Hand-over after the visit to a robot rental firm.

They hire out transport robots to warehouses for the busy season. They want a low one that drives under a loaded cart, lifts it and carries it away. Every few weeks each robot gets a new site, new staff and a lorry ride. They would take 300 a year.

The carts exist. Each has two flat rails underneath, 120 mm wide and 1,200 mm long, with centres 550 mm apart, 380 mm above the floor. Between the legs 960 mm is clear. Two sockets, 44 mm bore and 25 mm deep, lie in the rails on one diagonal, 1,000 mm along by 550 mm across. Carts stand up to 10 mm off their marks.

What they need:
- 1,000 kg carried, cart included, with its centre of mass up to 700 mm above the rails and 100 mm from the middle.
- The cart at least 25 mm off the floor within 6 s.
- 1.0 m/s loaded on dry indoor concrete, and starts on 5% ramps.
- A turn on the spot within 2.0 m.
- At most 500 kg, for the tail lift.
- 8 hours' work on 48 V, half of it driving and half of that loaded, then a recharge within 75 minutes. Their floor chargers give 60 A through two sprung contacts, 52 mm apart, which stand 25 mm high.
- ISO 3691-4, since people walk around it.
- If it dies under a cart, one person lowers the load and rolls the robot out.
- A battery change on site within 30 minutes, with hand tools.
- A knee on the top, 500 N, leaves no dent.

They will pay about €19,000, so it must cost us under €12,000 to build. We are a sheet-metal and machining shop. There is no money for press dies or injection tools, and four fitters give each robot about 20 hours.

---

**What fits under 380 mm**

The cart fixes the height. I put the load face at 350 mm and let two locating pins stand 21 mm above it, so they pass 9 mm under the rails. A 60 mm stroke takes the face to 410 mm, which lifts the cart 30 mm. The body is 860 mm wide and 1,600 mm long. Its farthest corner lies at 423 by 800 mm from the middle, so it turns within 2 × 905 = 1,810 mm.

I set a mass budget of 410 kg. Adding up the pieces gives about 445 kg, so I calculate with 1,450 kg loaded.

**Keeping grip, loaded and empty**

Turning on the spot calls for two driven wheels at mid-length, steered by their difference in speed, with casters at the corners. A steered drive wheel would need another motor and more height.

Starting up a 5% ramp at 0.5 m/s² takes 1,450 × (0.5 + 0.49) + 280 N of rolling drag, about 1.7 kN. At a friction of 0.5 the wheels need 3.4 kN on them. Springs set to that would carry nearly 80% of the empty robot and leave its casters light. So I join each drive wheel to the front caster on its side by a rocker. The pivot lies 260 mm ahead of the wheel and 255 mm behind the caster's swivel, so the wheel always gets about half of what the pivot carries. That puts roughly a third of the total weight on the two drive wheels, whatever the load.

On a ramp taken straight, the rocker also keeps all six wheel positions on the floor. Where a 5% ramp begins or ends it swings about 2.0° of its 2.2°. It is 20 mm S355 plate, 76 mm deep at the pivot. In an emergency stop a caster force of 4 kN at 255 mm bends it with 1,020 N m, or 66 MPa beside the 44 mm hub hole.

The motors are 750 W servos with 2.4 N m, through 30:1 wheel reducers: 2.4 × 30 × 0.9 = 65 N m a wheel. The ramp start takes 86 N m, against a peak of 190. A steady climb takes 50. At 3,000 rpm a 200 mm wheel makes 1.05 m/s, and I limit it to 1.0. A drive wheel carries up to 3 kN and its reducer is rated for 8. The most loaded casters see about 300 kg, or nearly 500 at the rear in an emergency stop in reverse, against 600.

The pivots are also the line over which the robot tips forward. The brakes and rolling drag stop it at about 1.9 m/s². With the load 100 mm forward and 700 mm up, that tips with about 2.0 kN m. The load's weight at 160 mm and the chassis's at 260 mm hold with 2.6.

**One motor lifts four corners**

A scissor in the middle would take the place of the electrics and block the camera that looks up on the turning axis. Four upright screws would need a gearbox at every corner. Four small servos would need four drives and brakes, which the cost aim rules out.

I lay the screws flat. One servo with a 25:1 right-angle reducer turns a shaft to two bevel gearboxes, and each of these turns a right-hand and a left-hand ball screw, 25 × 5. Each nut pushes the feet of two 200 mm links. Two 100 mm links hold their middles, so the top pin rises straight.

The price is force: at the lowest position the nut pushes with 180.6/86 = 2.1 times the load. Load and platform weigh 10.5 kN, so the screws pull 22 kN in all. That is 22,000 × 0.005/(2π × 0.9) = 19.5 N m on the shaft and about 0.9 N m at the motor, which has 2.4. The nuts travel 44 mm at 10 mm/s, so a lift takes 4.4 s plus ramps.

With the load off centre I allow 4 kN at a corner, or 8.4 kN on that screw. Each screw pulls on a bearing in the same block that carries the short links, so the thrust stays within the linkage. The long links are 12 × 38 mm. Their middle eye sees 181 N m, or 73 MPa, and the nut's push along the link adds 18.

Links are poor at taking sideways pushes. Four acetal pads on the platform slide on dowelled steel posts and take the 2 kN of an emergency stop. The same posts take M12 lifting points for the lorry.

**A chassis that is cut, tabbed and milled once it is welded**

At 300 a year, without dies, laser-cut S355 suits the frame: an 8 mm floor and a 12 mm deck, 120 mm apart, with tabbed webs between them that locate themselves for welding. Welding distorts the deck, so the seats of gearboxes, screws and posts are milled afterwards in one plane.

The front lift seats stand 127 mm outside the rails with no caster fixed beneath them. The bare deck would sag about 0.7 mm there under 4 kN, so two gussets prop each seat.

The wheel hubs are sand-cast, which needs only a pattern, and carry a moulded polyurethane tread. Links are laser-cut and reamed. Pins are turned, hardened and ground. The shell is 2 mm steel, punched and beaded on the turret and then bent. Motors, reducers, screws, casters and most of the controls are bought.

**People around it**

Two 270° safety scanners hang at opposite corners and see all round, but for a strip up to 55 mm wide along part of each side. Switching edges guard both ends, and there is a stop button at each end. A leg against the side could go unseen in that strip as the robot starts to turn, so each side has two switching edges, one on each half of the cover. They stand 19 mm proud of the shell and reach 660 mm from mid-length. A 70 mm leg just past them reaches 730 mm, and the strip ends at 685, where the other scanner's view begins. The load strips rise through the shell, which could trap fingers. So each beam has 60 mm deep side skirts, which still reach 6 mm below the shell's top at full lift and keep the gap at 3 mm. Only small notches over the links open there, by 1 mm.

A panel at the rear, within reach under a cart, has the isolator, a key switch and a 24 V socket for a flat battery. The key frees the wheel brakes, or lets the load sink while the lift motor brakes into resistors.

**Wiring, assembly and service**

Power cables run mostly on the left and signals mostly on the right, with free bends at the rockers. The shell's leads unplug at two sockets.

The fitters build drive units, electrical tray and lift drive on the bench. Drive units go in from the side and the lift from above, then posts, platform and shell. Charging contacts, battery, covers and scanners go on last. For a battery change, the front scanner comes off with two screws and the front cover with ten M4. With two more screws and its plugs undone, the 25 kg battery then slides out.

**Check against the brief**

- 1,000 kg: met by the sums above, with 66 MPa in the rockers and 91 in the links against at least 345 for S355 of these thicknesses. A load beam under 6.7 kN, spread along the cart's rail, sees 670 N m, or 86 MPa against S235's 235. Tipping in an emergency stop: to be tested.
- Cart: met. The robot is 898 mm wide over its side edges, which are 22 mm thick like those at the ends. Against 960 that leaves 21 mm a side when the cart stands 10 mm off. The pins' 18 mm tips catch a 44 mm socket up to 13 mm off.
- Lift: 30 mm in 4.4 s plus ramps, met.
- Speed: 1.0 m/s, met. Ramp start: torque met, grip to be tested. With the load set back, 0.5 m/s² needs a friction of nearly 0.5, so the controller limits starts on ramps to 0.25 m/s². That takes 1,450 × (0.25 + 0.49) + 280 N, about 1.35 kN, and a friction of about 0.4.
- Turning: 1.81 m, met.
- Mass: about 445 kg, under the limit but 9% over my own budget; to be weighed.
- 8 hours: about 100 W for controls and 116 W mean for driving make 1.7 kWh of the battery's 2.4. To be tested.
- Recharge: 50 Ah at 60 A is 50 minutes plus the taper. To be tested.
- Chargers: the contact face lies at 20 mm and the rest of the underside at 30, apart from the wheels and casters, well to the side, and a rubber earth strap with its screw on the centre line, between the paths of the two sprung contacts. So these meet only their plate. Met.
- ISO 3691-4: to be tested. Recovery under a cart and the knee load: to be tested. Once the cart stands, the platform's own 0.7 kN must sink another 21 mm to free the pins, and it turns the lift motor with only 0.03 N m before friction. The drag must be worked out before release; if it is higher, the lift needs a hand drive, which isn't in the model yet. A cross rib under the top sees up to 104 MPa, at its notches for the beads; the 2 mm sheet between the ribs is still to be calculated.
- Battery change and 20 hours' assembly: to be timed.
- Cost: not costed; parts and hours must be priced against the €12,000 before release. The single lift motor, tabbed plates and absence of dies serve it.

Weak spots: with 80 mm casters I rate no sill, and the loaded robot must take one rolling, never from rest. The charging contacts are the lowest hard point. A worn drive wheel comes out only with both cover halves off.

design.py (build123d, millimetres) builds the pieces and their assembly, and ends with product, the parts list, where each made piece names the folder of its shop programs. Its other words: bodies: what moves as one, the first standing still; joins: how the copies of a body hold; joints: a tree, each at 0 in the pose drawn; stops: copies that meet at the end of a range; loops: pins that close a linkage; couples: gears, screws, belts and cables; rolls: how it runs on the floor; cables: drawn only; order: each copy with the way it comes from, and how far; show: about six seconds of the product at work; along: threaded on before the wire is fixed; carries: the load of its use; yearly: how many are made in a year; spec: the ratings, loads, sizes and flows of such a product; drives: what moves each axis; tools: tool points with their payload. Part 1 of 5:

FILE: design.py
"""Under-ride lifting robot, 1000 kg: two drive wheels on rockers, four casters, and two load strips on four straight-line linkages."""

import math
from functools import cache
from typing import NamedTuple

from build123d import *

# x runs across to the vehicle's left, y to its rear, z up; the control panel is at the front.

# ---- Envelope
LENGTH, WIDTH, HEIGHT, CLEARANCE = 1600, 860, 350, 30
CORNER_R = 80
SHEET, HEAVY_SHEET = 2, 3  # each is bent with an inside radius of one thickness

# ---- Shell
SHELL_L, SHELL_TOP, SHELL_BOTTOM = 1488, 346, 225
SHELL_H, EDGE_R = SHELL_TOP - SHELL_BOTTOM, 2 * SHEET
CORNER_X, CORNER_Y = WIDTH / 2 - CORNER_R, SHELL_L / 2 - CORNER_R
EYE_D, STRIP_GAP = 100, 3
BEAD_L, BEAD_W, BEAD_DEPTH, BEAD_X, BEAD_PITCH = 398, 30, 3, (92, 153), 415
GRILLE_D, GRILLE_PITCH, GRILLE_COUNT, GRILLE_Y, GRILLE_Z = 7, 15, (18, 5), 420, 297
CARD_L, CARD_H, CARD_T, CARD_Y, CARD_Z = 105, 76, 1, 210, 300
CARD_SLOT, CARD_SLOT_PITCH = (76, 2), 48
RIB, RIB_X, CROSS_RIB, CROSS_RIB_Y, CROSS_RIB_LAP = (20, 1440, 6), 185, (22, 6), (120, 320, 520), 5
GUTTER_L, GUTTER_X, GUTTER_Z, GUTTER_W, GUTTER_LIP, GUTTER_FLANGE, TAPE = 740, 194, 272, 30, 12, 13, (10, 3)
PROP_W, PROP_Y, GUTTER_SCREW_Z, SHELL_PLAY = 30, (-290, 85), (296, 320), 1
EYE_BOLT_HOLE, EYE_BOLT_Y, EYE_BOLT_Z = 18, 412, 248
SHELL_SCREW_Z, SHELL_SCREW_X, SHELL_SCREW_Y = 245, 233, (-555, 0, 555)
WINDOW_W, WINDOW_H, PANEL_Z, PANEL_W, PANEL_DEPTH = 344, 82, 286, 392, 30
PANEL_SCREW_PITCH = (370, 60)
BUTTON_X, BUTTON_Z, BUTTON_D, STOP_X, STOP_D = (-120, -60, 60), 278, 19, 120, 22
RECESS_W, RECESS_Y, RECESS_RELIEF = 320, 635, 5
RECESS_ANGLE, RECESS_ROW = 35, 72  # slope, and the controls' distance down it
RECESS_DROP = (SHELL_L / 2 - RECESS_Y) * math.tan(math.radians(RECESS_ANGLE))
REAR_STOP_X = -92
DISPLAY_X, DISPLAY_CUT, DISPLAY_PITCH, ANTENNA_X = 14, (100, 66), (112, 76), 120

# ---- Covers
SKIRT_W, LEDGE_Z, SEAM, LEDGE_BEVEL = 854, 92, 2, 1.5
SKIRT_H = LEDGE_Z - HEAVY_SHEET - CLEARANCE
WAIST_X, WAIST_Y, WAIST_CUT = 350, 668, 100
WAIST_H, COVER_PLAY = SHELL_BOTTOM - SEAM - LEDGE_Z, 0.3  # the covers slide off under the shell's edge
BULGE_X, BULGE_Y, BULGE_ROOT_Y = 414, 135, 243
OPENING_AT, OPENING_R, OPENING_NOTCH = (270, -427), 96, (106, 27)
PORT_X, PORT_Z, PORT_SIZE = 28, 161, (56, 36)
VENT_SLOT, VENT_SLOT_Z = (92, 30), 121
END_SCREW_X, SKIRT_SCREW_Z, WALL_SCREW_Z = 183, 68, 156
SEAM_SCREW_Y, STAY_Y, SIDE_POST_Y, SIDE_SCREW_Z, BULGE_SCREW_RUN = 32, 285, 122, 200, 32
STRAP_L, STRAP_H, STRAP_T, STRAP_Y = 80, 26, 4, 10
LAMP_SLOT_H, LAMP_SLOT_ANGLE, LAMP_SCREW_RUN = 22, 68, 8
LENS_T, LENS_H, LENS_TAIL = 4, 30, 18
LAMP_BOARD, LAMP_BOARD_PITCH, BOARD_T, LAMP_STANDOFF = (60, 26), 50, 1.6, 6
BUMPER_TOP, BUMPER_H, BUMPER_LIP_Y, BUMPER_ROOT_Y, BUMPER_GAP = 54, 24, 778, 705, 0.5
NOSE_Y, NOSE_NOTCH = 768, (14, 22)  # under the bumper
CHEEK_Y, CHEEK_H, CHEEK_SCREW_Y, CHEEK_SCREW_Z = (580, 786), 17, (592, 660), 38
EDGE_L, EDGE_SCREW_X, EDGE_SCREW_Z, EDGE_LEAD_X, GROMMET_D = 846, (-380, -130, 130, 380), 39, -60, 8
SIDE_EDGE, SIDE_EDGE_Y, SIDE_EDGE_Z, SIDE_EDGE_RUN = (656, 15, 22), 332, 55, (-268, 0, 268)  # above the bumper's cheeks and below the covers' screws
SIDE_LEAD_RUN, SIDE_LEAD_D, SIDE_LEAD_HOLE, SIDE_LEAD_X = 298, 6, 6.4, 300
EDGE_LEADS = (EDGE_LEAD_X, -SIDE_LEAD_X, SIDE_LEAD_X)
SCANNER_X, SCANNER_Y = 367, 685
SCANNER_BOX, SCANNER_LIP, SCANNER_WING_WINDOW = (62, 96, 52), 26, (30, 20)
SCANNER_SCREWS, SCANNER_BOX_SCREWS = [(-12, -17), (-12, 17)], [(0, -35), (0, 35)]
SCANNER_PLUG, SCANNER_PLUG_X, SCANNER_PLUG_PITCH, PLUG_OPENING = (15, 38), 8, 22, (42, 20)  # M12 plugs to IEC 61076-2-101
SCANNER_DOWELS, SCANNER_DOWEL = [(-15, -35), (15, 35)], (4, 6)
SERVICE_PANEL, SERVICE_SCREWS, SERVICE_PITCH, SERVICE_Z = (156, 52, 64), [(-66, 54), (66, 54)], 52, 199

# ---- Platform
STRIP_L, STRIP_W, STRIP_X, RUBBER_T, STRIP_T = 1396, 146, 275, 4, 6
GROOVE_PITCH, GROOVE_COUNT, GROOVE_W, GROOVE_DEPTH = 12, 11, 4, 1
POCKET_L, POCKET_W, POCKET_R, POCKET_Y = 150, 80, 50, 530
PEEP_SLOT, PEEP_AT = (26, 8), (-13, -366)
STRIP_SCREW_X, STRIP_SCREW_Y, KEY_HOLE = 33, 63, 8
COVERED_SCREW_Y = (250, 430, 650)  # under the rubber
BEAM_L, BEAM_W, BEAM_H, BEAM_T, BEAM_R = STRIP_L - 2 * HEAVY_SHEET, STRIP_W - 2 * SHEET, 50, 6, 8
BEAM_Z = HEIGHT - RUBBER_T - STRIP_T
BEAM_SKIRT_LAP, LINK_NOTCH = 6, (20, 7)  # at full lift the skirts still reach this far below the shell's top
TIE_Y, TIE_T, TIE_Z, TIE_H, BLADE_X, BLADE_Z, FLAG_W, FLAG_Z = 380, 10, 245, 26, 290, 177, 24, 200
BOSS_D, BOSS_H, BOSS_Y, BOSS_PLAY, BOSS_SCREW_PITCH = 52, 12, 62, 1.5, 52
PIN_D, PIN_TIP_D, PIN_H, PIN_NECK, PIN_SPIGOT = 42, 18, 31, (34, 9), 16

# ---- Chassis
FLOOR_T, DECK_T, PLATE_T, WEB_H = 8, 12, 8, 120
FLOOR_Z = CLEARANCE + FLOOR_T
DECK_Z = FLOOR_Z + WEB_H + DECK_T
DECK_X, DECK_Y, DECK_CUT, WING_X, WHEEL_ROOM = 344, 620, 59, 406, (268, 100)
RAIL_X, MOTOR_NOTCH, BULKHEAD_Y, LIGHTENING_D = 140, (-60, 70, 5), (112, 600), 60
RAIL_WINDOW_Y, RAIL_TABS, TAB, TAB_PLAY = (-500, -330, -170, 200, 370, 500), (-360, -160, 160, 360), (20, 6), 0.5
SEAT_GUSSET_Y, SEAT_GUSSET_L, SEAT_GUSSET_FOOT, SEAT_GUSSET_KNEE, SEAT_GUSSET_TIP = (-590, -395), 134, 20, (34, 50), 16
LAND_DEPTH, LAND_W, MOTOR_LAND_W, MOTOR_LAND_X, LAND_R = 1.5, 198, 124, -80, 6
LAND_Z = DECK_Z - LAND_DEPTH
FLOOR_EDGE = [(200, -666), (200, -600), (170, -570), (170, -340), (255, -320), (255, 110), (340, 125), (340, 400), (155, 415), (155, 600), (200, 615), (200, 666)]
CABLE_WINDOW, CABLE_WINDOW_AT, CHARGE_SLOT, CHARGE_SLOT_AT = (44, 210), (112, -7), (24, 44), (285, 200)
DECK_WINDOWS = [((0, -300), (250, 200)), ((0, 258), (250, 256))]
GUSSET_L, POST_T, POST_HEEL, TOE, SIDE_POST_L, FRAME_SCREW_RUN = 100, 10, 14, (17, 40), 36, 20
FRAME_Z, FRAME_LIP, FRAME_OPENING = 228, 30, (650, 1210)
FRAME_SIDE_LIPS, FRAME_END_LIP = [(-600, -440), (-385, 385), (440, 600)], (205, 340)
FRAME_X, FRAME_Y, FRAME_NOTCH_Y = WIDTH / 2 - SHEET - SHELL_PLAY, SHELL_L / 2 - SHEET - SHELL_PLAY, (360, 426)
LIFT_POST_T, LIFT_POST_X, LIFT_POST_FOOT, LIFT_POST_TOP, LIFT_POST_SCREW_X = 20, (236, 296, 344), 20, 276, (250, 326)
LIFT_POST_ARM, LIFT_POST_TIP, LIFT_POST_DOWEL_X = 260, (32, 32), (270, 307)
GUIDE_X, GUIDE_Z, GUIDE_D, GUIDE_T, GUIDE_LEAD_IN, GUIDE_PLAY = 316, 192, 32, 9, 3, 0.3
GUIDE_THREAD, GUIDE_STUD_L, GUIDE_FLANGE, GUIDE_SPIGOT, GUIDE_RELIEF, GUIDE_SOCKET = 12, 28, (24, 3), (10, 6), (9.4, 4), (6, 6)

# ---- Running gear
TRACK, WHEEL_D, WHEEL_W, TREAD = 700, 200, 70, 8
WHEEL_RIM, WHEEL_WEB, WHEEL_BOSS, WHEEL_PILOT, WHEEL_PCD, DRIVE_RATIO = 9, (13, 25), (92, 1.5), 50, 68, 30
ROCKER_X, ROCKER_T, ROCKER_R, ROCKER_TOP, ROCKER_SWING = 300, 20, 68, 38, 2.2
HEEL_TOP, HEEL_LAND, HEEL_GAP, HEEL_RUN, NOSE_TOP, PAD_TAIL = 46, 12, 1, 50, 36, (60, 56, 10)
REDUCER_PILOT, REDUCER_PCD, REDUCER_FLANGE, REDUCER_L = 95, 115, 10, 55
PIVOT_Y, HUB_D, HUB_L = -260, 44, 40
BUFFER_AT, BUFFER, NOSE_BUFFER_AT, NOSE_BUFFER = (ROCKER_X, -130), (20, 15, 6), (255, -495), (40, 25, 8)  # across, high, stud
CLEVIS_W, CLEVIS_L, CLEVIS_GAP, CLEVIS_NOSE, CLEVIS_BRIDGE, CLEVIS_PITCH = 80, 60, 43.4, 28, 12, (62, 40)
KEEPER, KEEPER_T, KEEPER_Z, KEEPER_PITCH, KEEPER_GROOVE_D = (48, 18), 4, 17, 30, 16
FRONT_CASTER, REAR_CASTER = (270, -515), (250, 530)
CASTER_H, CASTER_D, CASTER_TRAIL, CASTER_PLATE, CASTER_PITCH, CASTER_TWIN = 112, 80, 40, (135, 110, 6), (105, 80), 25  # EN 12532 plate
PAD_T, PAD_WEB_X, PAD_WEB_TAB = 12, 28, 34
MOTOR_FRAME, MOTOR_PILOT, MOTOR_PCD, MOTOR_SHAFT, MOTOR_FLANGE = 80, 70, 90, 19, 8  # the 80 mm servo flange

# ---- Lift
STROKE, LIFT_Y, AXIS_H, LIFT_RATIO, LEAD = 60, 500, 42, 25, 5
AXIS_Z = LAND_Z + AXIS_H
LONG_LINK, LINK_W, LINK_T, RISE = 200, 38, 12, 86
RUN = math.sqrt(LONG_LINK**2 - RISE**2)
NUT_TRAVEL = RUN - math.sqrt(LONG_LINK**2 - (RISE + STROKE) ** 2)
LINK_ANGLE = math.degrees(math.asin(RISE / LONG_LINK))
PIVOT_D, RUNNING, TIGHT, GRIP_D, GRIP_L = 20, 0.04, 0.04, 18, 20
BUSH_D, BUSH_L, BUSH_FLANGE = 23, 10, (30, 1.5)
CLIP_D, CLIP_T, CLIP_GROOVE, CLIP_PLAY, PIN_END = 19, 1.2, 1.3, 0.2, 3  # DIN 471, 20 mm
WASHER_D, WASHER_T = 28, 2  # DIN 988
BLOCK, SIDE_GAP = (40, 90, 68), 2
LONG_Y = BLOCK[1] / 2 + SIDE_GAP
SHORT_Y = LONG_Y + LINK_T + SIDE_GAP
NUT_D, NUT_PCD, NUT_FLANGE, SCREW_D = 40, 51, 10, 25  # DIN 69051, 25 x 5
SEAT_L, SEAT_W, SEAT_TOP, SEAT_PITCH, SEAT_SINK = 60, 2 * (LONG_Y + LINK_T), 34, (42, 84), 15
DOWEL_D, DOWEL_L, DOWEL_SEAT, DOWEL_Y, SEAT_SLOT = 8, 16, 10, 32, (8.06, 7)
THRUST_D, THRUST_W, SEAT_THROAT, CAP_D, CAP_T, CAP_SPIGOT, CAP_PCD = 47, 30, 38, 68, 6, 2, 58
LUG, LUG_L, UPPER_SEAT_W, UPPER_SEAT_END, BOSS_SPIGOT, MID_PIN_D = 45, 88, 76, 100, 30, 28
UPPER_SEAT_TOP = BEAM_Z - BEAM_T - AXIS_Z - RISE
ROLLER_D, ROLLER_W, ROLLER_PLAY, SLOT_SPARE, NUT_PLAY = 47, 14, 0.06, 8, 0.2
REST_PAD, STOP_SLEEVE, STOP_SPIGOT_L, OVERRUN = (45, 60, 25), (27, 46), 16, 6  # the nuts' overrun lifts the platform 5.4 more
TRACK_T, TRACK_WALL, TRACK_FOOT_H, TRACK_FEET = 15, 10, 14, (-22, 40)
BOX, BOX_FOOT, BOX_PITCH, BOX_STUB, HOLLOW_D = 84, (116, 10), (66, 98), 85, 18
LIFT_REDUCER_Y, REDUCER_STUB, LIFT_MOTOR_X = -125, 85, 122
SHAFT_D, SHAFT_GAP, KEY, KEY_L, KEY_DEPTH, KEY_RUN, COUPLING = 20, 18, 6, 22, 3.5, 15, (55, 78)  # DIN 6885 keys
SHAFT_ENDS = {"front": (-LIFT_Y + BOX_STUB + SHAFT_GAP, LIFT_REDUCER_Y - REDUCER_STUB - SHAFT_GAP), "rear": (LIFT_REDUCER_Y + REDUCER_STUB + SHAFT_GAP, LIFT_Y - BOX_STUB - SHAFT_GAP)}

# ---- Electrics
BATTERY, BATTERY_Y, BATTERY_FOOT, BATTERY_SCREWS = (270, 504, 102), -364, (270, 552, 4), [(-124, -266), (124, -266)]
BATTERY_BAR_W, BATTERY_BAR_Y, BATTERY_PLAY = 20, -96, 0.5
CHARGE_Y, CHARGE_PITCH, CHARGE_WINDOW, CHARGE_BLOCK, CHARGE_RAMP = 260, (130, 90), (100, 60), (154, 200, 8), 36
CAMERA, CAMERA_PITCH, CAMERA_WINDOW = (70, 70, 50), 54, 90
BRIDGE_W, BRIDGE_L, BRIDGE_H, BRIDGE_FOOT, BRIDGE_PITCH, BRIDGE_LEAD, WELL_D, WELL_WALL = 124, 120, 94, 24, (152, 90), (-16, 0), 110, 3
TRAY, TRAY_Y, TRAY_LIP, TRAY_PITCH, SPACER_H = (510, 260), 235, 20, (460, 236), 8
TRAY_Z = DECK_Z + SPACER_H + HEAVY_SHEET
DRIVE_AT, DRIVE_SCREWS = [(55, 272), (100, 272), (145, 272)], [(0, -81), (0, 81)]
CONTACTOR_AT, CONTACTOR_SCREWS = [(70, 142), (156, 142)], [(-32, 0), (32, 0)]
FUSE_AT, FUSE_SCREWS = (220, 195), [(0, -48), (0, 48)]
RESISTOR_AT, RESISTOR_SCREWS = (185, 215), [(0, -22), (0, 22)]
RELAY_BOX_AT, RELAY_BOX_SCREWS = (230, 40), [(0, -41), (0, 41)]
BRAKE_RELAY_AT, BRAKE_RESISTOR_AT, BRAKE_RESISTOR_SCREWS = (166, -12), [(200, y) for y in (-200, -220, -240)], [(-31, 0), (31, 0)]
BUS_BLOCK_AT, BUS_BLOCK_SCREWS = (200, 305), [(0, -42), (0, 42)]
CONVERTER_AT, CONVERTER_SCREWS = (-82, 185), [(x, y) for x in (-38, 38) for y in (-68, 68)]
DIN_AT, DIN_SCREWS, DIN_Y = (-192, 235), [(0, -108), (0, 108)], (175, 240, 300)
BOARD_AT, BOARD, BOARD_PITCH, BOARD_STANDOFF = (-82, 314), (110, 90), (100, 80), 10
BOARD_PLUGS = {
    "supply": (-34, -36), "computer": (-18, -36), "battery": (-2, -36), "safety": (14, -36), "charge mirror": (30, -36), "buttons": (-48, -14), "display": (-48, 14),
    "alarm": (-35, 36), "fan": (-25, 36), "rear left lamp": (-14, 36), "rear right lamp": (-2, 36), "front left lamp": (10, 36), "front right lamp": (22, 36), "charge coil": (33, 36), "drives": (46, 16),
}
COMPUTER_AT, COMPUTER_SCREWS = (-235, -160), [(x, y) for x in (-78, 78) for y in (-40, 40)]
RADIO_AT, RADIO_SCREWS = (-205, -30), [(0, -52), (0, 52)]
SHELL_SOCKET_AT, SHELL_SOCKET_SCREWS = [(-120, -627), (-120, 627)], [(-41, 0), (41, 0)]
SHELF_X, SHELF_L, SHELF_LIP, SHELF_SCREW_X, TIE_SLOT, TIE_SLOT_X, TIE_SLOT_PITCH = (348, 389), 1040, 14, 378, (10, 4), (354, 376), 140
SWITCH_D, SWITCH_X, SWITCH_SETBACK, SWITCH_BRACKET, SWITCH_SCREWS = 12, 170, 14, (44, 108, 40), [(-14, 27), (14, 27)]
SWITCH_PAST, SWITCH_EDGE, SWITCH_SETTING = 2, 2, 5  # each changes over 2 past its end of the stroke, with the flag's edge 2 above its axis; its slot gives 5 each way
SWITCH_Z = (FLAG_Z - SWITCH_PAST - SWITCH_EDGE, FLAG_Z + STROKE + SWITCH_PAST - SWITCH_EDGE)
PORT_CAMERA, PORT_BRACKET_Y, PORT_BRACKET, PORT_SCREW_PITCH, PORT_SCREW_Y = (50, 34, 32), -630, (50, 34, 28), 32, 22
VENT_X, VENT_Y, VENT_BRACKET, VENT_D, VENT_PITCH, VENT_SCREWS = -418, (338, 500), (72, 102, 28), 54, 50, [(-22, 18), (22, 18)]
EARTH_STRAP_AT = (0, 640)

UP, DOWN, LEFT, RIGHT, REAR, FRONT = (0, 0, 1), (0, 0, -1), (1, 0, 0), (-1, 0, 0), (0, 1, 0), (0, -1, 0)
SIDES, ALONG_X, ALONG_Y = (1, -1), Rot(0, 90, 0), Rot(-90, 0, 0)
STANDING, HANGING = (Align.CENTER, Align.CENTER, Align.MIN), (Align.CENTER, Align.CENTER, Align.MAX)
PITCH = {3: 0.5, 4: 0.7, 5: 0.8, 6: 1, 8: 1.25, 10: 1.5, 12: 1.75, 16: 2}
CLEAR = {3: 3.4, 4: 4.5, 5: 5.5, 6: 6.6, 8: 9, 10: 11, 12: 13.5}
CLINCH_HOLE = {3: 4.2, 4: 5.4}
SUNK_M3, SUNK_M4, SUNK_M6, STANDOFF_HOLE, LEAD_HOLE, BUTTON_PLAY = 6.8, 9, 13.5, 4.2, 12, 0.3


# ==== Sketches and holes that many pieces share


class Holes(NamedTuple):
    """Like holes from their mouths: drilled, tapped or reamed to a depth, with a 90 degree sink at the mouth."""

    points: list
    along: tuple
    d: float
    depth: float
    kind: str = "drill"
    blind: bool = False
    sink: float = 0

    @property
    def pitch(self):
        return PITCH[self.d]

    @property
    def pilot(self):
        """Diameter and depth of the drill that goes first."""
        if self.kind == "tap":
            return round(self.d - self.pitch, 2), self.depth + self.blind * math.ceil(3 * self.pitch)
        if self.kind == "ream":
            return self.d - 0.3, self.depth + self.blind
        return self.d, self.depth


def grid(pitch_x, pitch_y, at=(0, 0)):
    return [(at[0] + i * pitch_x / 2, at[1] + j * pitch_y / 2) for i in SIDES for j in SIDES]


def ring(diameter, count, start=0):
    return [(diameter / 2 * math.cos(a), diameter / 2 * math.sin(a)) for a in (math.radians(start + 360 * k / count) for k in range(count))]


def level(points, z=0):
    return [(x, y, z) for x, y in points]


def spread(places, points):
    """The plan of a hole pattern at each of several places."""
    return [(at[0] + x, at[1] + y) for at in places for x, y in points]


def plan(frames, points):
    """The plan of a hole pattern in each of several frames."""
    return [tuple((frame * Pos(*p)).position)[:2] for frame in frames for p in points]


def upright(origin, along):
    """The place of a plate that stands on edge: its x runs along, its y up."""
    return Plane(origin, x_dir=along, z_dir=Vector(along).cross(Vector(UP))).location


def outline(points):
    """A polygon; a third number rounds that corner."""
    with BuildSketch() as sketch:
        with BuildLine():
            Polyline(*[p[:2] for p in points], close=True)
        make_face()
        for x, y, r in (p for p in points if len(p) == 3 and p[2]):
            fillet(sketch.vertices().sort_by_distance((x, y, 0))[0], r)
    face = sketch.sketch.face()
    return face if face.normal_at().Z > 0 else -face


def profile(points):
    """The half section (radius, z) of a turned piece."""
    return Plane.XZ * outline(points)


def inside(path, t):
    """The path that runs t to the left of this one."""
    ways = [(Vector(b) - Vector(a)).normalized() for a, b in zip(path, path[1:])]
    lefts = [Vector(-w.Y, w.X) for w in ways]
    return [tuple(Vector(p) + (a + b) * (t / (1 + a.dot(b))))[:2] for p, a, b in zip(path, lefts[:1] + lefts, lefts + lefts[-1:])]


def band(path, t, r=None):
    """The section of bent sheet: one face follows the path, the metal lies to its left, and the bends have the inside radius r."""
    r = r or t
    turns = [(Vector(b) - Vector(a)).cross(Vector(c) - Vector(b)).Z > 0 for a, b, c in zip(path, path[1:], path[2:])]
    near, far = [0, *(r + t * left for left in turns), 0], [0, *(r + t * (not left) for left in turns), 0]
    return outline([(*p, k) for p, k in zip(path, near)] + [(*p, k) for p, k in zip(inside(path, t), far)][::-1])


def flange(corner, out, way, t, leg, span):
    """Folds a flange from a plate's edge. Its outer faces meet in the line through corner; span lies along that line."""
    plane = Plane(corner, x_dir=out, z_dir=Vector(out).cross(Vector(way)))
    axis = Vector(*map(abs, plane.z_dir))
    plane.origin += axis * span[0]
    extrude(plane * band([(-3 * t, 0), (0, 0), (0, leg)], t), amount=span[1] - span[0], dir=axis)


def hole_cutter(row):
    r, (pilot, deep) = row.d / 2, row.pilot
    mouth = [(row.sink / 2, 0), (r, row.sink / 2 - r)] if row.sink else [(r, 0)]
    step = [(pilot / 2, row.depth), (pilot / 2, deep)] if deep > row.depth else []
    end = (0, deep + 0.3 * pilot) if row.blind else (0, row.depth)
    with BuildPart() as part:
        revolve(profile([(0, 0), *mouth, (r, row.depth), *step, end]), Axis.Z)
    return part.part


def drill(rows):
    """Cuts the rows of holes from the piece that is being built."""
    for row in rows:
        cutter = hole_cutter(row)
        with Locations(*[Plane(p, z_dir=row.along) for p in row.points]):
            add(cutter, mode=Mode.SUBTRACT)


def heads(row, sunk=0):
    """The places of the screws that pass through a row of holes."""
    return [Plane(Vector(p) + Vector(row.along) * sunk, z_dir=-Vector(row.along)).location for p in row.points]


def screw_holes(size, points, along, depth):
    return Holes(points, along, CLEAR[size], depth)


def clinch_holes(size, points, along, depth):
    """Holes for self-clinching nuts, which are pressed in from the far side."""
    return Holes(points, along, CLINCH_HOLE[size], depth)


def turned_by(place, way):
    return tuple(Vector(way).transform(Plane(place).reverse_transform, is_direction=True))


def carried(place, row):
    return row._replace(points=[tuple((place * Pos(*p)).position) for p in row.points], along=turned_by(place, row.along))


def lead_in(d):
    return d + 1


# ==== Places of the sub-assemblies

LIFT_ENDS = [Pos(0, end * LIFT_Y, AXIS_Z) for end in (-1, 1)]
LIFT_CORNERS = [end * Rot(0, 0, turn) * Pos(STRIP_X, 0, 0) for end in LIFT_ENDS for turn in (0, 180)]  # at the fixed pivot, x outward
FOOT, MIDDLE, TOP = Pos(-RUN, 0, 0), Pos(-RUN / 2, 0, RISE / 2), Pos(0, 0, RISE)
GEARBOXES = [LIFT_ENDS[0], LIFT_ENDS[1] * Rot(0, 0, 180)]
LIFT_REDUCER = Pos(0, LIFT_REDUCER_Y, AXIS_Z)
ROCKERS = [upright((side * ROCKER_X, 0, WHEEL_D / 2), REAR) for side in SIDES]
REDUCERS = [Pos(side * (ROCKER_X - ROCKER_T / 2), 0, WHEEL_D / 2) * Rot(0, side * 90, 0) for side in SIDES]
WHEELS = [Pos(side * TRACK / 2, 0, WHEEL_D / 2) * Rot(0, side * 90, 0) for side in SIDES]
MOTORS = [*(at * Pos(0, 0, -REDUCER_L) for at in REDUCERS), LIFT_REDUCER * Pos(LIFT_MOTOR_X, 0, 0) * Rot(0, -90, 0)]
PIVOTS = [Pos(side * ROCKER_X, PIVOT_Y, WHEEL_D / 2) * Rot(0, 0, 90 + side * 90) for side in SIDES]  # x inward
CASTERS = [Pos(side * x, y, CASTER_H) for x, y in (FRONT_CASTER, REAR_CASTER) for side in SIDES]
HALVES = [Location(), Rot(0, 0, 180)]  # front, rear
SCANNERS = [half * Pos(-SCANNER_X, -SCANNER_Y, FRAME_Z) * Rot(0, 0, 225) for half in HALVES]
LAMPS = [half * Pos(side * (SKIRT_W / 2 - CORNER_R), -CORNER_Y, SKIRT_SCREW_Z) * Rot(0, 0, -135 + 45 * side) for half in HALVES for side in SIDES]
SIDE_EDGES = [half * upright((side * SKIRT_W / 2, -SIDE_EDGE_Y, SIDE_EDGE_Z), (0, side, 0)) * Rot(0, 0, 90 + side * 90) for half in HALVES for side in SIDES]  # x toward the corner, z outward
VENTS = [Pos(VENT_X, y, FRAME_Z + HEAVY_SHEET) * Rot(0, 0, -90) for y in VENT_Y]
SWITCH_PLACE = Pos(SWITCH_X, -TIE_Y + TIE_T / 2 + SWITCH_SETBACK, DECK_Z)
SERVICE_PLACE = Pos(0, WAIST_Y - SHEET - SEAM, DECK_Z) * Rot(0, 0, 180)
PORT_PLACE = Pos(PORT_X, PORT_BRACKET_Y, DECK_Z)
SLOPE = Pos(0, RECESS_Y, 0) * Rot(-RECESS_ANGLE, 0, 0) * Pos(0, RECESS_ROW, 0)  # on the shell
PANEL = upright((0, -SHELL_L / 2 + SHEET, PANEL_Z), LEFT)
BUTTON_ROW = upright((0, -SHELL_L / 2 + PANEL_DEPTH, BUTTON_Z), LEFT)


# ==== Shell

SHELL_SCREWS = [
    *(screw_holes(4, [(side * WIDTH / 2, y, SHELL_SCREW_Z - SHELL_TOP) for y in SHELL_SCREW_Y], (-side, 0, 0), SHEET) for side in SIDES),
    *(screw_holes(4, [(side * SHELL_SCREW_X, end * SHELL_L / 2, SHELL_SCREW_Z - SHELL_TOP) for side in SIDES], (0, -end, 0), SHEET) for end in SIDES),
]
PANEL_SCREWS = screw_holes(4, [(x, -SHELL_L / 2, z) for x, z in grid(*PANEL_SCREW_PITCH, (0, PANEL_Z - SHELL_TOP))], REAR, SHEET)
SLOPE_WAY = tuple(-Plane(SLOPE).z_dir)
DISPLAY_NUTS = clinch_holes(3, [tuple((SLOPE * Pos(*p)).position) for p in grid(*DISPLAY_PITCH, (DISPLAY_X, 0))], SLOPE_WAY, SHEET)
PANEL_NUTS = clinch_holes(4, level(grid(*PANEL_SCREW_PITCH)), DOWN, SHEET)
RIB_SCREWS = Holes([(side * RIB_X, 0, 0) for side in SIDES], DOWN, CLEAR[3], SHEET, sink=SUNK_M3)
RIB_THREAD = Holes([(0, 0, 0)], DOWN, 3, RIB[2], "tap")
BEADS = [(side * x, k * BEAD_PITCH) for side in SIDES for x in BEAD_X for k in (-1, 0, 1)]


def make_shell(beads=BEADS, sunk_holes=(RIB_SCREWS,)):
    with BuildPart() as part:
        with BuildSketch():
            RectangleRounded(WIDTH - 2 * EDGE_R, SHELL_L - 2 * EDGE_R, CORNER_R - EDGE_R)
            with Locations((0, SHELL_L / 2)):
                Rectangle(RECESS_W + 2 * SHEET, SHELL_L - 2 * (RECESS_Y - RECESS_RELIEF), mode=Mode.SUBTRACT)
            with GridLocations(2 * STRIP_X, 0, 2, 1):
                Rectangle(STRIP_W + 2 * STRIP_GAP, STRIP_L + 2 * STRIP_GAP, mode=Mode.SUBTRACT)
            Circle(EYE_D / 2, mode=Mode.SUBTRACT)
        extrude(amount=-SHEET)
        for side in SIDES:
            flange((side * WIDTH / 2, 0, 0), (side, 0, 0), DOWN, SHEET, SHELL_H, (-CORNER_Y, CORNER_Y))
            flange((0, SHELL_L / 2, 0), REAR, DOWN, SHEET, SHELL_H, sorted((side * (RECESS_W / 2 + SHEET), side * CORNER_X)))
        flange((0, -SHELL_L / 2, 0), FRONT, DOWN, SHEET, SHELL_H, (-CORNER_X, CORNER_X))
        slope = [(SHELL_L / 2, -SHELL_H), (SHELL_L / 2, -RECESS_DROP), (RECESS_Y, 0), (RECESS_Y - 2 * RECESS_RELIEF, 0)]
        extrude(Plane.YZ * band(slope, SHEET), amount=RECESS_W / 2, both=True)
        with BuildSketch(Plane.XZ.offset(SHELL_L / 2)):
            with Locations((0, PANEL_Z - SHELL_TOP)):
                Rectangle(WINDOW_W, WINDOW_H)
        extrude(amount=-SHEET, mode=Mode.SUBTRACT)
        with BuildSketch(Plane.YZ.offset(-WIDTH / 2)):
            with Locations((GRILLE_Y, GRILLE_Z - SHELL_TOP)):
                with GridLocations(GRILLE_PITCH, GRILLE_PITCH, *GRILLE_COUNT):
                    Circle(GRILLE_D / 2)
        extrude(amount=SHEET, mode=Mode.SUBTRACT)
        with BuildSketch(Plane.YZ):
            with Locations(*[(end * EYE_BOLT_Y, EYE_BOLT_Z - SHELL_TOP) for end in SIDES]):
                Circle(EYE_BOLT_HOLE / 2)
        extrude(amount=WIDTH / 2, both=True, mode=Mode.SUBTRACT)
        with BuildSketch(Plane(SLOPE)):  # stop button, antenna and display
            with Locations((REAR_STOP_X, 0)):
                Circle((STOP_D + BUTTON_PLAY) / 2)
            with Locations((ANTENNA_X, 0)):
                Circle((LEAD_HOLE + BUTTON_PLAY) / 2)
            with Locations((DISPLAY_X, 0)):
                Rectangle(*DISPLAY_CUT)
        extrude(amount=-SHEET, mode=Mode.SUBTRACT)
        drill([*SHELL_SCREWS, PANEL_SCREWS, DISPLAY_NUTS, *sunk_holes])
        for z, mode in ((-SHEET, Mode.ADD), (0, Mode.SUBTRACT)) if beads else ():
            with BuildSketch(Plane.XY.offset(z)):
                with Locations(*beads):
                    SlotOverall(BEAD_L, BEAD_W, rotation=90)
            extrude(amount=-BEAD_DEPTH, taper=45, mode=mode)
    return part.part


def make_shell_corner():
    with BuildPart() as part:
        inner = CORNER_R - EDGE_R
        with BuildSketch(Plane.XZ):
            with BuildLine():
                Polyline((inner, 0), (inner, -SHELL_H), (CORNER_R, -SHELL_H), (CORNER_R, -EDGE_R))
                RadiusArc((CORNER_R, -EDGE_R), (inner, 0), -EDGE_R)
            make_face()
        revolve(axis=Axis.Z, revolution_arc=90)
    return part.part


def make_shell_rib():
    """Stiffens the long edges of the top between the strips; it lies flat, so that the cross ties clear it at full lift."""
    with BuildPart() as part:
        Box(*RIB, align=HANGING)
        drill([RIB_THREAD])
    return part.part


def make_cross_rib():
    """Carries the top from rib to rib, and is notched for the beads."""
    (height, t), inner = CROSS_RIB, RIB_X - RIB[0] / 2
    half = [(inner + CROSS_RIB_LAP, -height, 3), (inner + CROSS_RIB_LAP, -RIB[2], 0), (inner, -RIB[2], 0), (inner, 0, 0)]
    with BuildPart() as part:
        with BuildSketch():
            add(outline(half + [(-x, y, r) for x, y, r in reversed(half)]))
            with Locations(*[(side * x, 0) for side in SIDES for x in BEAD_X]):
                RectangleRounded(BEAD_W + 2, 2 * BEAD_DEPTH + 1, 1, mode=Mode.SUBTRACT)
        extrude(amount=t / 2, both=True)
    return part.part


GUTTER_TOP = SHELL_TOP - SHEET - RIB[2] - TAPE[1]
GUTTER_HOLES = screw_holes(5, [(GUTTER_X + SHEET, end * y, z) for end in SIDES for y in PROP_Y for z in GUTTER_SCREW_Z], RIGHT, SHEET)


def make_gutter():
    """Catches what falls through the gap beside a strip and sheds it past the electrics; its flange props the shell's rib. It is pierced for either side."""
    under, outer = GUTTER_TOP - SHEET, GUTTER_X + GUTTER_W
    with BuildPart() as part:
        section = [(GUTTER_X - GUTTER_FLANGE, under), (GUTTER_X, under), (GUTTER_X, GUTTER_Z), (outer, GUTTER_Z), (outer, GUTTER_Z + GUTTER_LIP)]
        extrude(Plane.XZ * band(section, SHEET), amount=GUTTER_L / 2, both=True)
        drill([GUTTER_HOLES])
    return part.part


def make_recess_cheek():
    length, depth = SHELL_L / 2 - RECESS_Y + RECESS_RELIEF, SHELL_TOP - FRAME_Z - 2 * HEAVY_SHEET
    with BuildPart() as part:
        extrude(outline([(0, 0), (length, 0, EDGE_R), (length, -depth), (length - 16, -depth, 4), (length - 16, -RECESS_DROP - 8, 4), (0, -16, 4)]), amount=SHEET / 2, both=True)
    return part.part


def make_control_panel():
    """A pan behind the shell's window, so that the buttons stand within the outline; it hangs on two ears."""
    x, y = WINDOW_W / 2 + SHEET, WINDOW_H / 2 + SHEET
    half = [(x, -PANEL_DEPTH), (x, -SHEET), (PANEL_W / 2, -SHEET)]
    with BuildPart() as part:
        extrude(Plane.XZ * band([(-u, z) for u, z in reversed(half)] + half, SHEET), amount=y - 2 * SHEET, both=True)
        for side in SIDES:
            flange((0, side * y, -PANEL_DEPTH), (0, side, 0), UP, SHEET, PANEL_DEPTH - 0.5, (2 * SHEET - x, x - 2 * SHEET))
        with BuildSketch(Plane.XY.offset(-PANEL_DEPTH)):
            with Locations(*[(u, BUTTON_Z - PANEL_Z) for u in BUTTON_X]):
                Circle((BUTTON_D + BUTTON_PLAY) / 2)
            with Locations((STOP_X, BUTTON_Z - PANEL_Z)):
                Circle((STOP_D + BUTTON_PLAY) / 2)
        extrude(amount=SHEET, mode=Mode.SUBTRACT)
        drill([PANEL_NUTS])
    return part.part


def make_card_holder():
    with BuildPart() as part:
        with BuildSketch():
            RectangleRounded(CARD_L, CARD_H, 2)
            with GridLocations(0, CARD_SLOT_PITCH, 1, 2):
                SlotOverall(*CARD_SLOT, mode=Mode.SUBTRACT)
        extrude(amount=CARD_T)
    return part.part


# ==== Covers: each half is drawn as the front one lies

WAIST = [(-BULGE_X, -SEAM / 2), (-BULGE_X, -BULGE_Y), (-WAIST_X, -BULGE_ROOT_Y), (-WAIST_X, WAIST_CUT - WAIST_Y), (WAIST_CUT - WAIST_X, -WAIST_Y), (WAIST_X, -WAIST_Y), (WAIST_X, -BULGE_ROOT_Y), (BULGE_X, -BULGE_Y), (BULGE_X, -SEAM / 2)]
SKIRT = [(-SKIRT_W / 2, -SEAM / 2), (-SKIRT_W / 2, -SHELL_L / 2), (SKIRT_W / 2, -SHELL_L / 2), (SKIRT_W / 2, -SEAM / 2)]
BULGE_WAY = Vector(WAIST_X - BULGE_X, BULGE_Y - BULGE_ROOT_Y).normalized()
BULGE_SCREW = Vector(BULGE_X, -BULGE_Y) + BULGE_WAY * BULGE_SCREW_RUN
DECK_MID_Z = DECK_Z - DECK_T / 2

WALL_END_SCREWS = screw_holes(4, [(side * END_SCREW_X, -WAIST_Y, WALL_SCREW_Z - LEDGE_Z) for side in SIDES], REAR, SHEET)
FRONT_WALL_SCREWS = [WALL_END_SCREWS, *(screw_holes(4, [(side * BULGE_SCREW.X, BULGE_SCREW.Y, DECK_MID_Z - LEDGE_Z)], (side * BULGE_WAY.Y, -BULGE_WAY.X, 0), SHEET) for side in SIDES)]
REAR_WALL_SCREWS = [WALL_END_SCREWS, *(screw_holes(4, [(side * BULGE_X, -y, z - LEDGE_Z) for y, z in ((SEAM_SCREW_Y, DECK_MID_Z), (SIDE_POST_Y, SIDE_SCREW_Z))], (-side, 0, 0), SHEET) for side in SIDES)]


def waist_wall(screws):
    with BuildPart() as part:
        extrude(band(WAIST, SHEET), amount=WAIST_H)
        cut_corner = Plane(upright((WAIST_CUT / 2 - WAIST_X, WAIST_CUT / 2 - WAIST_Y, VENT_SLOT_Z - LEDGE_Z), (1, -1, 0)))
        with BuildSketch(cut_corner):
            SlotOverall(*VENT_SLOT)
        extrude(amount=-SHEET, mode=Mode.SUBTRACT)
        drill(screws)
    return part.part


def make_front_wall(holes=FRONT_WALL_SCREWS):
    with BuildPart() as part:
        add(waist_wall(holes))
        with BuildSketch(Plane.YZ):
            with Locations((OPENING_AT[1], 0)):
                RectangleRounded(OPENING_NOTCH[0], 2 * OPENING_NOTCH[1], 8)
        extrude(amount=WAIST_X, both=True, mode=Mode.SUBTRACT)
        with BuildSketch(Plane.XZ.offset(WAIST_Y)):
            with Locations((PORT_X, PORT_Z - LEDGE_Z)):
                RectangleRounded(*PORT_SIZE, 2)
        extrude(amount=-SHEET, mode=Mode.SUBTRACT)
    return part.part


def make_rear_wall(holes=REAR_WALL_SCREWS):
    with BuildPart() as part:
        add(waist_wall(holes))
        with BuildSketch(Plane.XZ.offset(WAIST_Y)):  # for the service panel
            with Locations((0, WAIST_H)):
                RectangleRounded(SERVICE_PANEL[0] - 2 * SEAM, 2 * (LEDGE_Z + WAIST_H - DECK_Z - 2 * HEAVY_SHEET), 4)
        extrude(amount=-SHEET, mode=Mode.SUBTRACT)
    return part.part


def ledge(openings, edge):
    with BuildPart() as part:
        extrude(outline([SKIRT[0], (*SKIRT[1], CORNER_R), (*SKIRT[2], CORNER_R), SKIRT[3]]), amount=-HEAVY_SHEET)
        if edge:
            chamfer([e for e in part.edges().group_by(Axis.Z)[-1] if e.center().Y < -SEAM], edge)  # ground flat, not round
        extrude(outline(inside(WAIST, SHEET)), amount=-HEAVY_SHEET, mode=Mode.SUBTRACT)
        for at in openings:
            with Locations(at):
                Hole(OPENING_R)
    return part.part


def make_front_ledge(edge=LEDGE_BEVEL):
    return ledge([(side * OPENING_AT[0], OPENING_AT[1]) for side in SIDES], edge)


def make_rear_ledge(edge=LEDGE_BEVEL):
    return ledge([], edge)


SKIRT_ROW = SKIRT_SCREW_Z - CLEARANCE
SKIRT_END_SCREWS = screw_holes(4, [(side * END_SCREW_X, -SHELL_L / 2, SKIRT_ROW) for side in SIDES], REAR, HEAVY_SHEET)
SKIRT_SIDE_SCREWS = [screw_holes(4, [(side * SKIRT_W / 2, -y, SKIRT_ROW) for y in (SEAM_SCREW_Y, STAY_Y)], (-side, 0, 0), HEAVY_SHEET) for side in SIDES]
SKIRT_NUTS = [clinch_holes(4, [(side * SKIRT_W / 2, -y, CHEEK_SCREW_Z - CLEARANCE) for y in CHEEK_SCREW_Y], (-side, 0, 0), HEAVY_SHEET) for side in SIDES]
SIDE_EDGE_SCREWS = [  # sunk, so that the rear cover slides past the side stays
    Holes([(side * (SKIRT_W / 2 - HEAVY_SHEET), -SIDE_EDGE_Y - x, SIDE_EDGE_Z - CLEARANCE) for x in SIDE_EDGE_RUN], (side, 0, 0), CLEAR[4], HEAVY_SHEET, sink=SUNK_M4) for side in SIDES
]
SIDE_LEAD_HOLES = [Holes([(side * SKIRT_W / 2, -SIDE_EDGE_Y - SIDE_LEAD_RUN, SIDE_EDGE_Z - CLEARANCE)], (-side, 0, 0), SIDE_LEAD_HOLE, HEAVY_SHEET) for side in SIDES]
SKIRT_HOLES = [
    *SIDE_EDGE_SCREWS, *SIDE_LEAD_HOLES,
    screw_holes(4, [(side * (SKIRT_W / 2 - CORNER_R - LAMP_SCREW_RUN), -SHELL_L / 2, SKIRT_ROW) for side in SIDES], REAR, HEAVY_SHEET),
    *(screw_holes(4, [(side * SKIRT_W / 2, LAMP_SCREW_RUN - CORNER_Y, SKIRT_ROW)], (-side, 0, 0), HEAVY_SHEET) for side in SIDES),
    *SKIRT_NUTS,
]
FRONT_SKIRT_SCREWS, REAR_SKIRT_SCREWS = [SKIRT_END_SCREWS], [SKIRT_END_SCREWS, *SKIRT_SIDE_SCREWS]


def skirt(holes):
    with BuildPart() as part:
        extrude(band(SKIRT, HEAVY_SHEET, CORNER_R - HEAVY_SHEET), amount=SKIRT_H)
        for lamp in LAMPS[:2]:
            arc = Pos(0, 0, -CLEARANCE) * lamp * Rot(0, 0, 45 - LAMP_SLOT_ANGLE / 2)
            with BuildSketch(Plane(arc * Plane.XZ.location)):
                with Locations((CORNER_R, 0)):
                    Rectangle(4 * HEAVY_SHEET, LAMP_SLOT_H)
            revolve(axis=Axis(arc.position, UP), revolution_arc=LAMP_SLOT_ANGLE, mode=Mode.SUBTRACT)
            with Locations(*[arc * Rot(0, 0, turn) * Pos(CORNER_R, 0, 0) * Rot(0, 90, 0) for turn in (0, LAMP_SLOT_ANGLE)]):
                Cone(LAMP_SLOT_H / 2 - 0.4, LAMP_SLOT_H / 2 + 0.4, 4 * HEAVY_SHEET, mode=Mode.SUBTRACT)  # rolling narrows the slot on the inside
        with BuildSketch(Plane.XZ.offset(SHELL_L / 2)):
            with GridLocations(2 * END_SCREW_X, 0, 2, 1):
                RectangleRounded(NOSE_NOTCH[0], 2 * NOSE_NOTCH[1], 1)
        extrude(amount=-HEAVY_SHEET, mode=Mode.SUBTRACT)
        drill([Holes([(x, -SHELL_L / 2, EDGE_SCREW_Z - CLEARANCE) for x in EDGE_LEADS], REAR, GROMMET_D, HEAVY_SHEET), *holes])
    return part.part


def make_front_skirt(holes=SKIRT_HOLES + FRONT_SKIRT_SCREWS):
    return skirt(holes)


def make_rear_skirt(holes=SKIRT_HOLES + REAR_SKIRT_SCREWS):
    return skirt(holes)


STRAP_HOLES = [Holes([(SEAM_SCREW_Y - STRAP_Y, 0, STRAP_T / 2)], DOWN, 4, STRAP_T, "tap")]


def make_joint_strap(holes=STRAP_HOLES):
    with BuildPart() as part:
        with BuildSketch():
            RectangleRounded(STRAP_L, STRAP_H, 5)
        extrude(amount=STRAP_T / 2, both=True)
        drill(holes)
    return part.part


CHEEK_SCREWS = [screw_holes(4, [(side * WIDTH / 2, -y, CHEEK_SCREW_Z - BUMPER_TOP) for y in CHEEK_SCREW_Y], (-side, 0, 0), HEAVY_SHEET) for side in SIDES]
EDGE_SCREWS = screw_holes(4, [(x, HEAVY_SHEET - BUMPER_LIP_Y, EDGE_SCREW_Z - BUMPER_TOP) for x in EDGE_SCREW_X], FRONT, HEAVY_SHEET)
BUMPER_HOLES = [EDGE_SCREWS, Holes([(x, HEAVY_SHEET - BUMPER_LIP_Y, EDGE_SCREW_Z - BUMPER_TOP) for x in EDGE_LEADS], FRONT, GROMMET_D, HEAVY_SHEET)]


def make_bumper_tray(holes=BUMPER_HOLES):
    fold = 2 * HEAVY_SHEET
    half, front = WIDTH / 2 - fold, fold - BUMPER_LIP_Y
    with BuildPart() as part:
        extrude(outline([(-half, front), (half, front), (half, -BUMPER_ROOT_Y), (-half, -BUMPER_ROOT_Y)]), amount=-HEAVY_SHEET)
        flange((0, -BUMPER_LIP_Y, 0), FRONT, DOWN, HEAVY_SHEET, BUMPER_H, (-half + HEAVY_SHEET, half - HEAVY_SHEET))
        with BuildSketch():
            RectangleRounded(SKIRT_W + 2 * BUMPER_GAP, SHELL_L + 2 * BUMPER_GAP, CORNER_R + BUMPER_GAP)
        extrude(amount=-HEAVY_SHEET, mode=Mode.SUBTRACT)
        for side in SIDES:
            flange((side * WIDTH / 2, 0, 0), (side, 0, 0), DOWN, HEAVY_SHEET, BUMPER_H, (front, -BUMPER_ROOT_Y))
            with BuildSketch(Plane.YZ.offset(side * (WIDTH - HEAVY_SHEET) / 2)):
                with Locations((-sum(CHEEK_Y) / 2, CHEEK_H / 2 - BUMPER_H)):
                    RectangleRounded(CHEEK_Y[1] - CHEEK_Y[0], CHEEK_H, 4)  # its top lies below the bend
            extrude(amount=HEAVY_SHEET / 2, both=True)
        drill([*CHEEK_SCREWS, *holes])
    return part.part


LENS_R = CORNER_R - HEAVY_SHEET
HOLDER_R = LENS_R - LENS_T


def lamp_screws(radius, depth, holes=screw_holes):
    return [holes(4, [(radius, -LAMP_SCREW_RUN, 0)], RIGHT, depth), holes(4, [(-LAMP_SCREW_RUN, radius, 0)], FRONT, depth)]


LENS_HOLES, HOLDER_NUTS = lamp_screws(LENS_R, LENS_T), lamp_screws(HOLDER_R, SHEET, clinch_holes)
HOLDER_FACE = upright((HOLDER_R / 2, HOLDER_R / 2, 0), (-1, 1, 0))


def make_lamp_lens(holes=LENS_HOLES):
    with BuildPart() as part:
        extrude(band([(LENS_R, -LENS_TAIL), (LENS_R, LENS_R), (-LENS_TAIL, LENS_R)], LENS_T, HOLDER_R), amount=LENS_H / 2, both=True)
        drill(holes)
    return part.part


def make_lamp_holder(holes=HOLDER_NUTS):
    with BuildPart() as part:
        extrude(band([(HOLDER_R, -LENS_TAIL), (HOLDER_R, 0), (0, HOLDER_R), (-LENS_TAIL, HOLDER_R)], SHEET), amount=LENS_H / 2, both=True)
        with BuildSketch(Plane(HOLDER_FACE)):
            with GridLocations(LAMP_BOARD_PITCH, 0, 2, 1):
                Circle(STANDOFF_HOLE / 2)
            Circle(LEAD_HOLE / 2)
        extrude(amount=-SHEET, mode=Mode.SUBTRACT)
        drill(holes)
    return part.part


def circuit_board(size, holes):
    with BuildPart() as part:
        with BuildSketch():
            RectangleRounded(*size, 2)
            with Locations(*holes):
                Circle(1.6, mode=Mode.SUBTRACT)
        extrude(amount=BOARD_T)
    return part.part


LAMP_BOARD_SCREWS = [(side * LAMP_BOARD_PITCH / 2, 0) for side in SIDES]


def make_lamp_board():
    return circuit_board(LAMP_BOARD, LAMP_BOARD_SCREWS)


SCANNER_BRACKET_SCREWS, SCANNER_BODY_SCREWS = screw_holes(4, level(SCANNER_BOX_SCREWS, -SHEET), UP, SHEET), screw_holes(4, level(SCANNER_SCREWS), DOWN, SHEET)
SCANNER_DOWEL_HOLES = Holes(level(SCANNER_DOWELS), DOWN, SCANNER_DOWEL[0] + 0.05, SHEET, "ream")

def plug_opening():
    """Both of a scanner's plugs pass through it, in the bracket and in the frame."""
    with BuildSketch() as sketch:
        with Locations((SCANNER_PLUG_X, 0)):
            SlotOverall(*PLUG_OPENING, rotation=90)
    return sketch.sketch


def make_scanner_bracket(holes=(SCANNER_DOWEL_HOLES,)):
    """Comes off downward with its scanner, which draws its plugs out of the frame, and finds its aim again on two dowels."""
    depth, width, height = SCANNER_BOX
    with BuildPart() as part:
        with BuildSketch():
            Rectangle(depth - 2 * EDGE_R, width - 2 * EDGE_R)
            add(plug_opening(), mode=Mode.SUBTRACT)
        extrude(amount=-SHEET)
        for side, leg in zip(SIDES, (SCANNER_LIP, height)):
            flange((side * depth / 2, 0, 0), (side, 0, 0), DOWN, SHEET, leg, (EDGE_R + SHEET - width / 2, width / 2 - EDGE_R - SHEET))
            flange((0, side * width / 2, 0), (0, side, 0), DOWN, SHEET, height, (EDGE_R - depth / 2, depth / 2 - EDGE_R))
        with BuildSketch(Plane.XZ):
            with Locations((0, SCANNER_WING_WINDOW[1] - height)):
                RectangleRounded(*SCANNER_WING_WINDOW, 2)
        extrude(amount=width / 2, both=True, mode=Mode.SUBTRACT)
        drill([SCANNER_BRACKET_SCREWS, SCANNER_BODY_SCREWS, *holes])
    return part.part


# ==== Platform

STRIP_SCREWS = [p for y in (STRIP_SCREW_Y, *COVERED_SCREW_Y) for p in grid(2 * STRIP_SCREW_X, 2 * y)]
STRIP_HOLES = Holes(level(STRIP_SCREWS, STRIP_T), DOWN, CLEAR[6], STRIP_T, sink=SUNK_M6)
BOSS_SCREWS = Holes(level(spread([(0, end * (LIFT_Y + BOSS_Y)) for end in SIDES], grid(BOSS_SCREW_PITCH, BOSS_SCREW_PITCH))), DOWN, CLEAR[6], BEAM_T, sink=SUNK_M6)
BEAM_HOLES = [BOSS_SCREWS, Holes(level(STRIP_SCREWS), DOWN, 6, BEAM_T, "tap"), Holes([(0, end * LIFT_Y, 0) for end in SIDES], DOWN, PIN_SPIGOT, BEAM_T, "ream", sink=lead_in(PIN_SPIGOT))]


def strip_openings():
    with BuildSketch() as sketch:
        with GridLocations(0, 2 * POCKET_Y, 1, 2):
            SlotOverall(POCKET_L, 2 * POCKET_R, rotation=90)
        Rectangle(POCKET_W, STRIP_L, mode=Mode.INTERSECT)
        fillet([v for v in sketch.vertices() if abs(abs(v.X) - POCKET_W / 2) < 0.01], 8)
        with Locations(PEEP_AT):
            SlotOverall(*PEEP_SLOT)
    return sketch.sketch


def make_rubber_strip():
    with BuildPart() as part:
        with BuildSketch():
            RectangleRounded(STRIP_W, STRIP_L, 3)
            with Locations(*grid(2 * STRIP_SCREW_X, 2 * STRIP_SCREW_Y)):
                Circle(KEY_HOLE / 2, mode=Mode.SUBTRACT)
            add(strip_openings(), mode=Mode.SUBTRACT)
        extrude(amount=RUBBER_T)
        with BuildSketch(Plane.XZ):
            with Locations((0, RUBBER_T)):
                with GridLocations(GROOVE_PITCH, 0, GROOVE_COUNT, 1):
                    Trapezoid(GROOVE_W, GROOVE_DEPTH, 45, rotation=180, align=(Align.CENTER, Align.MIN))
        extrude(amount=STRIP_L / 2, both=True, mode=Mode.SUBTRACT)
    return part.part


def make_strip_plate(holes=(STRIP_HOLES,)):
    with BuildPart() as part:
        with BuildSketch():
            RectangleRounded(STRIP_W, STRIP_L, 3)
            add(strip_openings(), mode=Mode.SUBTRACT)
        extrude(amount=STRIP_T)
        drill(holes)
    return part.part


def make_load_beam(holes=BEAM_HOLES):
    with BuildPart() as part:
        channel = [(BEAM_W / 2, -BEAM_H), (BEAM_W / 2, 0), (-BEAM_W / 2, 0), (-BEAM_W / 2, -BEAM_H)]
        extrude(Plane.XZ * band(channel, BEAM_T, BEAM_R), amount=BEAM_L / 2, both=True)
        with GridLocations(0, 2 * (LIFT_Y + BOSS_Y), 1, 2):
            Hole(BOSS_D / 2 + BOSS_PLAY, BEAM_T)
        with GridLocations(0, 2 * TIE_Y, 1, 2):
            Box(TAB[0] + TAB_PLAY, TIE_T + TAB_PLAY, BEAM_T, align=HANGING, mode=Mode.SUBTRACT)
        drill(holes)
    return part.part


BEAM_SKIRT_H = BEAM_Z + STROKE + BEAM_SKIRT_LAP - SHELL_TOP


def beam_skirt(notches=()):
    """Flush with the strip plate's edge, and never out of the shell: a finger meets one smooth wall through the whole stroke."""
    with BuildPart() as part:
        with BuildSketch():
            Rectangle(STRIP_L, BEAM_SKIRT_H, align=(Align.CENTER, Align.MAX))
            for y in notches:
                with Locations((y, -BEAM_SKIRT_H)):
                    RectangleRounded(LINK_NOTCH[0], 2 * LINK_NOTCH[1], 2, mode=Mode.SUBTRACT)
        extrude(amount=SHEET / 2, both=True)
    return part.part


def make_outer_beam_skirt():
    return beam_skirt()


def make_inner_beam_skirt():
    """Notched over the long links."""
    return beam_skirt([end * LIFT_Y + side * (LONG_Y + LINK_T / 2) for end in SIDES for side in SIDES])


def make_beam_cap():
    """Shuts a beam's end between its skirts."""
    with BuildPart() as part:
        with BuildSketch():
            Rectangle(BEAM_W, BEAM_SKIRT_H, align=(Align.CENTER, Align.MAX))
        extrude(amount=HEAVY_SHEET / 2, both=True)
    return part.part


GUIDE_THREADS = Holes([(side * GUIDE_X, GUIDE_Z - TIE_Z, TIE_T / 2) for side in SIDES], DOWN, GUIDE_THREAD, TIE_T, "tap")


def make_cross_tie(holes=(GUIDE_THREADS,)):
    """Hangs below the beams, so that it stays under the shell at full lift. Its tabs space the beams, its blades carry the guide pads, and its flag works the limit switches."""
    inner, outer = (STRIP_X + side * (BEAM_W / 2 - BEAM_T - TAB_PLAY / 2) for side in (-1, 1))
    top, tip = BEAM_Z - BEAM_T - TIE_Z, BLADE_Z - TIE_Z
    half = [(BLADE_X, 0, 20), (BLADE_X, tip, 4), (outer, tip, 4), (outer, top, BEAM_R), (inner, top, BEAM_R), (inner, TIE_H, 10)]
    with BuildPart() as part:
        with BuildSketch():
            add(outline(half + [(-x, y, r) for x, y, r in reversed(half)]))
            with Locations((STRIP_X, top), (-STRIP_X, top)):
                Rectangle(TAB[0], BEAM_T)
            with Locations((SWITCH_X, 0)):
                Rectangle(FLAG_W, TIE_Z - FLAG_Z, align=(Align.CENTER, Align.MAX))
        extrude(amount=TIE_T / 2, both=True)
        drill(holes)
    return part.part


GUIDE_PAD = [(GUIDE_SPIGOT[0] / 2, 0), (GUIDE_D / 2, 0), (GUIDE_D / 2, GUIDE_T - GUIDE_LEAD_IN), (GUIDE_D / 2 - GUIDE_LEAD_IN, GUIDE_T), (GUIDE_SPIGOT[0] / 2, GUIDE_T)]


def make_guide_pad():
    """Slides on a lifting post, and hands it the platform's braking and starting forces."""
    return turned(GUIDE_PAD)


GUIDE_NECK = -GUIDE_FLANGE[1] - GUIDE_RELIEF[1]
GUIDE_SPIGOT_R, GUIDE_TIP_R = (GUIDE_SPIGOT[0] + 0.1) / 2, GUIDE_THREAD / 2 - 1.2
GUIDE_SHANK = [(GUIDE_TIP_R, -GUIDE_STUD_L), (GUIDE_THREAD / 2, 1.2 - GUIDE_STUD_L), (GUIDE_THREAD / 2, GUIDE_NECK), (GUIDE_RELIEF[0] / 2, GUIDE_NECK), (GUIDE_RELIEF[0] / 2, -GUIDE_FLANGE[1])]
GUIDE_HEAD = [(GUIDE_FLANGE[0] / 2, -GUIDE_FLANGE[1]), (GUIDE_FLANGE[0] / 2, 0), (GUIDE_SPIGOT_R, 0), (GUIDE_SPIGOT_R, GUIDE_SPIGOT[1] - 0.5), (GUIDE_SPIGOT_R - 0.5, GUIDE_SPIGOT[1])]
GUIDE_SOCKET_HOLE = Holes([(0, 0, -GUIDE_STUD_L)], UP, GUIDE_SOCKET[0] + 0.1, GUIDE_SOCKET[1] + 3, blind=True)


def make_guide_stud():
    """Is run back while the platform goes on, then set to the pad's play with a key from inboard, and locked by its nut."""
    key, depth = GUIDE_SOCKET
    with BuildPart() as part:
        revolve(profile([(0, -GUIDE_STUD_L), *GUIDE_SHANK, *GUIDE_HEAD, (0, GUIDE_SPIGOT[1])]), Axis.Z)
        drill([GUIDE_SOCKET_HOLE])
        socket(depth - GUIDE_STUD_L, key, depth)
    return part.part


PIN_SINK, PIN_SPIGOT_L = (14, 12), BEAM_T - 0.5


def make_locating_pin():
    (neck_d, neck_h), (sink_d, sink_h), spigot = PIN_NECK, PIN_SINK, (PIN_SPIGOT - 0.2) / 2
    with BuildPart() as part:
        outside = [(spigot - 0.5, -PIN_SPIGOT_L), (spigot, 0.5 - PIN_SPIGOT_L), (spigot, 0), (neck_d / 2, 0), (neck_d / 2, neck_h), (PIN_D / 2, neck_h), (PIN_D / 2, neck_h + 3), (PIN_TIP_D / 2, PIN_H)]
        revolve(profile([(CLEAR[8] / 2, -PIN_SPIGOT_L), *outside, (sink_d / 2, PIN_H), (sink_d / 2, PIN_H - sink_h), (CLEAR[8] / 2, PIN_H - sink_h)]), Axis.Z)
    return part.part
